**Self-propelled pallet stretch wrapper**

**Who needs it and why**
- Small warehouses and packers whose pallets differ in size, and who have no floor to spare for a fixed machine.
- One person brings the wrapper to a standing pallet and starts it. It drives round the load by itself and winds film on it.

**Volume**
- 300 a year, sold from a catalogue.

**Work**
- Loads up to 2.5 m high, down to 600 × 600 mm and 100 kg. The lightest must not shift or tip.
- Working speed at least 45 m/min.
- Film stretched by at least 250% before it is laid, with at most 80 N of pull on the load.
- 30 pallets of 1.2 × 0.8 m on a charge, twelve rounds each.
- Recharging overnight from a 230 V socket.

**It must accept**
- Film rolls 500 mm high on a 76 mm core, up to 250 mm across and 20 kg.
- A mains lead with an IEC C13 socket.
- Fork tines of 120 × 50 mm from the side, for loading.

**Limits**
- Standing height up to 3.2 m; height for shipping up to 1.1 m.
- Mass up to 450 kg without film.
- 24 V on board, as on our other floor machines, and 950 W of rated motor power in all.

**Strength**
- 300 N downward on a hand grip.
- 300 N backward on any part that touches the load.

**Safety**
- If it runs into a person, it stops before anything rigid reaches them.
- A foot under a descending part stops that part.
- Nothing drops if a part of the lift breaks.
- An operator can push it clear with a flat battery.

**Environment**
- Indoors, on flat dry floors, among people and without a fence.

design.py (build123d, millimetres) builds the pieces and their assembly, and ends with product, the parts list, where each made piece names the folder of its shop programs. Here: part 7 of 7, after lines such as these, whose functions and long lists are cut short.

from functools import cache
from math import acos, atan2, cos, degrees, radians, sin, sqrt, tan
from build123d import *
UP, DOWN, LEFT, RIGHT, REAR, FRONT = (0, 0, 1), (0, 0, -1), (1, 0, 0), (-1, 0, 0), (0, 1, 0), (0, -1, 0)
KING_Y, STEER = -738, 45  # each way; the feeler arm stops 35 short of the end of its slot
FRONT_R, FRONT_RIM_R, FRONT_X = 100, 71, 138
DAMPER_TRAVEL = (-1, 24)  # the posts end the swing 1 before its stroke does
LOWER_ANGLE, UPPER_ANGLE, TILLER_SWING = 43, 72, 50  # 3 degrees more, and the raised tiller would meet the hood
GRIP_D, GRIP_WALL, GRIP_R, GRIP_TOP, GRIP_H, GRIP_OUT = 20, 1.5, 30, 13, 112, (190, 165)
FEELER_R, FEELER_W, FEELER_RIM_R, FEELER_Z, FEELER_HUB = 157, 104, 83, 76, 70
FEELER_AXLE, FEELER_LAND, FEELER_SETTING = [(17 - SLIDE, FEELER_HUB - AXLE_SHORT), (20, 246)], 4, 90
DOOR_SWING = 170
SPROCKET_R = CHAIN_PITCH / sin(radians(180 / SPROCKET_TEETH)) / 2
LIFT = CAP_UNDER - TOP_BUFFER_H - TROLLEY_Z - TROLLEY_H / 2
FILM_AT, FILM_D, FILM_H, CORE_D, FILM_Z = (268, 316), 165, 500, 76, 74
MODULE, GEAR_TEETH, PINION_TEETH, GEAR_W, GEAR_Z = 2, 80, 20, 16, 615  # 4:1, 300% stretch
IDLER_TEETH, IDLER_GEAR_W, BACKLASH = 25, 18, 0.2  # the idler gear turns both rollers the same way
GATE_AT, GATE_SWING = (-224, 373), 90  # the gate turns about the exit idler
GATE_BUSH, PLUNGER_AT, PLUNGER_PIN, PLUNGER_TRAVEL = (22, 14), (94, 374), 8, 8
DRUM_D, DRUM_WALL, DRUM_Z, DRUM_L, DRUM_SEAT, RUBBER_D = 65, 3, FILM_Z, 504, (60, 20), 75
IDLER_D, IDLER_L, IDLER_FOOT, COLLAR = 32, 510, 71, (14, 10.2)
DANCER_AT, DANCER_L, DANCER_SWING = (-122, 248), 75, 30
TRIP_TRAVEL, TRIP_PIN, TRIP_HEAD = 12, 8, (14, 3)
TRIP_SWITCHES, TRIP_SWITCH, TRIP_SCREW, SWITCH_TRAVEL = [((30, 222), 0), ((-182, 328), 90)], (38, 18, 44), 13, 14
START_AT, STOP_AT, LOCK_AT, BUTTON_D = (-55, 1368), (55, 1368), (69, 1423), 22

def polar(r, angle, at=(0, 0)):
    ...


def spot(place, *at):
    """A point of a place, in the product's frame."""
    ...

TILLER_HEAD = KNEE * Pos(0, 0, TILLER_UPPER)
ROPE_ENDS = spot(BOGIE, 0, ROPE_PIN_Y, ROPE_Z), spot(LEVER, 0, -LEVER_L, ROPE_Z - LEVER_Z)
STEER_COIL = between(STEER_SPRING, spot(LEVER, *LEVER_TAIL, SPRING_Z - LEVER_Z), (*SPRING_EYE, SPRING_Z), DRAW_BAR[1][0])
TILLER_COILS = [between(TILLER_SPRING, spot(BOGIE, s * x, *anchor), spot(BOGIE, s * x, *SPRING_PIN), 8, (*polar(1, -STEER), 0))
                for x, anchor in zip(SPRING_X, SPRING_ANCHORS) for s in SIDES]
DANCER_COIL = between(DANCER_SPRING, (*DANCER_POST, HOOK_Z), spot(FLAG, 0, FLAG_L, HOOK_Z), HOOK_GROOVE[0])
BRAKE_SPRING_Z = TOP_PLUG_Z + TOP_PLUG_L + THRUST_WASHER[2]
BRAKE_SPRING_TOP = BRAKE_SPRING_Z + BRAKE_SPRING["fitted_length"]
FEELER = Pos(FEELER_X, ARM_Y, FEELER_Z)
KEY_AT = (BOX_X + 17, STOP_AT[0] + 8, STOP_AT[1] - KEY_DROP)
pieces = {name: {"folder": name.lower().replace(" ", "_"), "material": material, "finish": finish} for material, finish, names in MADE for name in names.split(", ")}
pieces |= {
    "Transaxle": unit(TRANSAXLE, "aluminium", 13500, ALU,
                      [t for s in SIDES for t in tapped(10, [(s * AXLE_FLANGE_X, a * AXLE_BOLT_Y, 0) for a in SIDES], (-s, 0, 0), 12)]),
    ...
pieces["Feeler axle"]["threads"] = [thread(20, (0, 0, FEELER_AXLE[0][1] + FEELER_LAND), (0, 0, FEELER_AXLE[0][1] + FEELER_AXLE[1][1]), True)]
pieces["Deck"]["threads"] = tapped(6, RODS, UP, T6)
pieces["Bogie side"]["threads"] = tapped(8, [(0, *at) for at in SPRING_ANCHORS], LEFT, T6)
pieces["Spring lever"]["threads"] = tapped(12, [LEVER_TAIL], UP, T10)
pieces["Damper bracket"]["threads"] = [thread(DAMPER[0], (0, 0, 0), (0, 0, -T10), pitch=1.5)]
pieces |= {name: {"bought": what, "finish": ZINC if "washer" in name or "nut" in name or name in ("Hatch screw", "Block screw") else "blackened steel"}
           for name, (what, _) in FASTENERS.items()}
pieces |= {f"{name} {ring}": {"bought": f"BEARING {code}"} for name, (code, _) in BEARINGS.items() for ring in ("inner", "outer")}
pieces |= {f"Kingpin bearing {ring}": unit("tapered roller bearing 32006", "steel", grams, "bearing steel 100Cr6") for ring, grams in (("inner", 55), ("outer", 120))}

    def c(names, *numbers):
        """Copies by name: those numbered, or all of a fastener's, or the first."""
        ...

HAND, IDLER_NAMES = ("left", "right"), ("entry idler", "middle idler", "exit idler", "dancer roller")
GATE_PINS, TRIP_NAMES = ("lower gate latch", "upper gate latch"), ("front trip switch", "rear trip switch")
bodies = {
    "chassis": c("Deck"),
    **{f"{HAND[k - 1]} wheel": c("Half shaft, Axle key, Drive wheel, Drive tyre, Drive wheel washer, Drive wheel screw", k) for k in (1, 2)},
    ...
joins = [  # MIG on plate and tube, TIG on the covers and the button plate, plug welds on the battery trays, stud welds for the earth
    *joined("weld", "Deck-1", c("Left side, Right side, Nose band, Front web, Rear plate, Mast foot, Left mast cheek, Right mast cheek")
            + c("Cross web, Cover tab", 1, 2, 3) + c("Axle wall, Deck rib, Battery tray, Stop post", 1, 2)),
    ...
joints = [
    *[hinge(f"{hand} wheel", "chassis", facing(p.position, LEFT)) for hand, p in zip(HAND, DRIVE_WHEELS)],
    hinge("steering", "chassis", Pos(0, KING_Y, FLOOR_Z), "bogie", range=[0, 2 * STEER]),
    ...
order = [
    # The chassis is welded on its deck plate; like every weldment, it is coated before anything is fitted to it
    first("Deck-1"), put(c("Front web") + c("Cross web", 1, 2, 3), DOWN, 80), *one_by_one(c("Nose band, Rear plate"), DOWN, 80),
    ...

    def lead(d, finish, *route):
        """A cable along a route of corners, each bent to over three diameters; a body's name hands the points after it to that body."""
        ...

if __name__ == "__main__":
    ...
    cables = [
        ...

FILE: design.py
        # The key's cord hangs on the stop button
        lead(3, "white plastic", "box door", KEY_AT, (KEY_AT[0] - 12, *KEY_AT[1:]), (KEY_AT[0], KEY_AT[1] - 12, STOP_AT[1] - 40),
             *[(KEY_AT[0], *polar(13.5, a, STOP_AT)) for a in range(210, -31, -60)],
             (KEY_AT[0], KEY_AT[1], STOP_AT[1] - 40), (KEY_AT[0] + 12, *KEY_AT[1:]), KEY_AT),
    ]

    def wrapping(travel, lift):
        """The joints after that much travel along the load; the film leaves at the speed of travel, and is drawn off the roll at a quarter of it."""
        fed = travel * PINION_TEETH / GEAR_TEETH
        turns = {"feeler": -travel / FEELER_R, "film roll": -2 * fed / FILM_D, "entry idler": -2 * fed / IDLER_D, "slow roller": 2 * fed / RUBBER_D,
                 "middle idler": -(fed + travel) / IDLER_D, "dancer roller": -2 * travel / IDLER_D, "exit idler": 2 * travel / IDLER_D,
                 **{f"{hand} front wheel": travel / FRONT_R for hand in HAND}}
        return {"roll": travel, "lift": lift, "dancer": DANCER_SWING / 2, **{joint: degrees(turn) for joint, turn in turns.items()}}

    product = {
        "name": "Self-propelled pallet stretch wrapper",
        "yearly": 300,
        "pieces": pieces,
        "bodies": bodies,
        "joins": joins,
        "joints": joints,
        "stops": [
            *[{"joint": "steering", "at": at, "between": ["Bogie side-1", "Stop sleeve-1"]} for at in (0, 2 * STEER)],
            *[{"joint": "feeler height", "at": at, "between": [f"Feeler washer-{k}", "Arm block-1"]} for k, at in ((1, 0), (2, FEELER_SETTING))],
            {"joint": "tiller", "at": 0, "between": ["Stop bar-1", "Bogie side-1"]},
            {"joint": "tiller", "at": TILLER_SWING, "between": ["Lower tiller-1", "Bogie top-1"]},
            {"joint": "lift", "at": 0, "between": ["Trolley plate-1", "Buffer-1"]}, {"joint": "lift", "at": LIFT, "between": ["Trolley plate-1", "Top buffer-1"]},
            *[{"joint": f"{HAND[k - 1]} door", "at": DOOR_SWING, "between": c("Door", k) + c("Hinge", 2 * k)} for k in (1, 2)],
            {"joint": "box door", "at": 0, "between": ["Box door-1", "Box stop-1"]},
            *[{"joint": "damper", "at": at, "between": ["Damper rod-1", "Damper-1"]} for at in DAMPER_TRAVEL],
            {"joint": "trip plate", "at": 0, "between": ["Trip pin-1", "Carriage sole-1"]},
            {"joint": "trip plate", "at": TRIP_TRAVEL, "between": ["Trip plate-1", "Foot cup screw-1"]},
            *[{"joint": name, "at": at, "between": c("Trip plunger, Trip switch", k)} for k, name in enumerate(TRIP_NAMES, 1) for at in (0, SWITCH_TRAVEL)],
            *[{"joint": "gate", "at": at, "between": ["Gate plate-1", f"Gate stop-{k}"]} for k, at in ((1, 0), (2, GATE_SWING))],
            *[{"joint": name, "at": at, "between": c("Gate latch pin, Gate latch", k)} for k, name in enumerate(GATE_PINS, 1) for at in (0, PLUNGER_TRAVEL)],
            {"joint": "dancer", "at": 0, "between": ["Dancer flag-1", "Flag stop-1"]},
            {"joint": "dancer", "at": DANCER_SWING, "between": ["Dancer flag-1", "Flag stop-2"]}],
        "loops": [{"between": ["rope", "spring lever"], "at": tuple(ROPE_ENDS[1]), "axis": UP}],
        "couples": [
            {"follows": "lift shaft", "drive": "lift", "between": ["Sprocket-1", "Chain link-1"], "belt": "Chain-1", "ratio": degrees(1 / SPROCKET_R)},
            {"follows": "chain idler", "drive": "lift shaft", "between": ["Idler sprocket-1", "Sprocket-1"], "belt": "Chain-1"},
            {"follows": "stretch shaft", "drive": "slow roller", "ratio": -GEAR_TEETH / PINION_TEETH, "between": ["Pinion-2", "Gear-1"]},
            {"follows": "idler gear", "drive": "slow roller", "ratio": -GEAR_TEETH / IDLER_TEETH, "between": ["Idler gear-1", "Gear-1"]},
            {"follows": "fast roller", "drive": "idler gear", "ratio": -IDLER_TEETH / PINION_TEETH, "between": ["Pinion-1", "Idler gear-1"]}],
        "followers": [
            {"joint": "damper", "between": ["Damper rod-1", "Striker-1"], "toward": 1},
            *[{"joint": name, "between": [f"Trip plunger-{k}", "Trip plate-1"], "toward": -1} for k, name in enumerate(TRIP_NAMES, 1)]],
        "springs": [
            {"copy": "Steering spring-1", "from": ["spring lever", STEER_COIL[2]], "to": ["chassis", STEER_COIL[3]]},
            *[{"copy": f"Tiller spring-{k + 1}", "from": ["bogie", spring[2]], "to": ["tiller", spring[3]]} for k, spring in enumerate(TILLER_COILS)],
            {"copy": "Brake spring-1", "from": ["film roll", (*FILM_AT, BRAKE_SPRING_Z)], "to": ["carriage", (*FILM_AT, BRAKE_SPRING_TOP)]},
            {"copy": "Dancer spring-1", "from": ["carriage", DANCER_COIL[2]], "to": ["dancer", DANCER_COIL[3]]}],
        "drives": [
            # One motor and one brake serve both wheels through the differential; each wheel is listed with half the torque
            *[{"joint": f"{HAND[k - 1]} wheel", "by": ["Transaxle-1", f"Half shaft-{k}"], "rated": 17, "peak": 24, "speed": 582, "brake": True} for k in (1, 2)],
            # Lift: 350 W at 1840 rpm are 1.8 N m. The 80:1 worm passes 45% of that, 65 N m, and 1100 N on the sprocket take 38
            {"joint": "lift", "by": ["Lift motor-1", "Lift output-1"], "rated": 1100, "peak": 2000, "speed": 83, "brake": True},
            {"joint": "slow roller", "by": ["Stretch motor-1", "Stretch shaft-1"], "rated": 16, "peak": 40, "speed": 600}],
        "tools": [{"on": "Foot plug-1", "at": [*FILM_AT, FILM_Z + FILM_H / 2], "payload_kg": 20}],
        "rolls": {"along": FRONT, "wheels": [[f"{HAND[k - 1]} wheel", f"Drive tyre-{k}"] for k in (1, 2)]},
        "cables": cables,
        "order": order,
        "show": [
            {"move": {"steering": STEER, "tiller": TILLER_SWING}, "seconds": 1},
            {"move": wrapping(700, LIFT), "seconds": 3, "steady": True},
            {"move": wrapping(1300, 0), "seconds": 2.5, "steady": True},
            {"move": {"steering": 0, "tiller": 0, "dancer": 0}, "seconds": 1}],
        "carries": [{"on": ["Foot plug-1"], "newtons": 200}],
        "spec": {"grams": 357500, "volts": 24, "watts": 950,
                 "loads": [{"on": "Grip-1", "newtons": 300, "way": DOWN, "at": tuple(spot(TILLER_HEAD, 120, 0, -GRIP_TOP))},
                           {"on": "Feeler axle-1", "newtons": 300, "way": REAR, "at": tuple(FEELER.position)}]},
    }
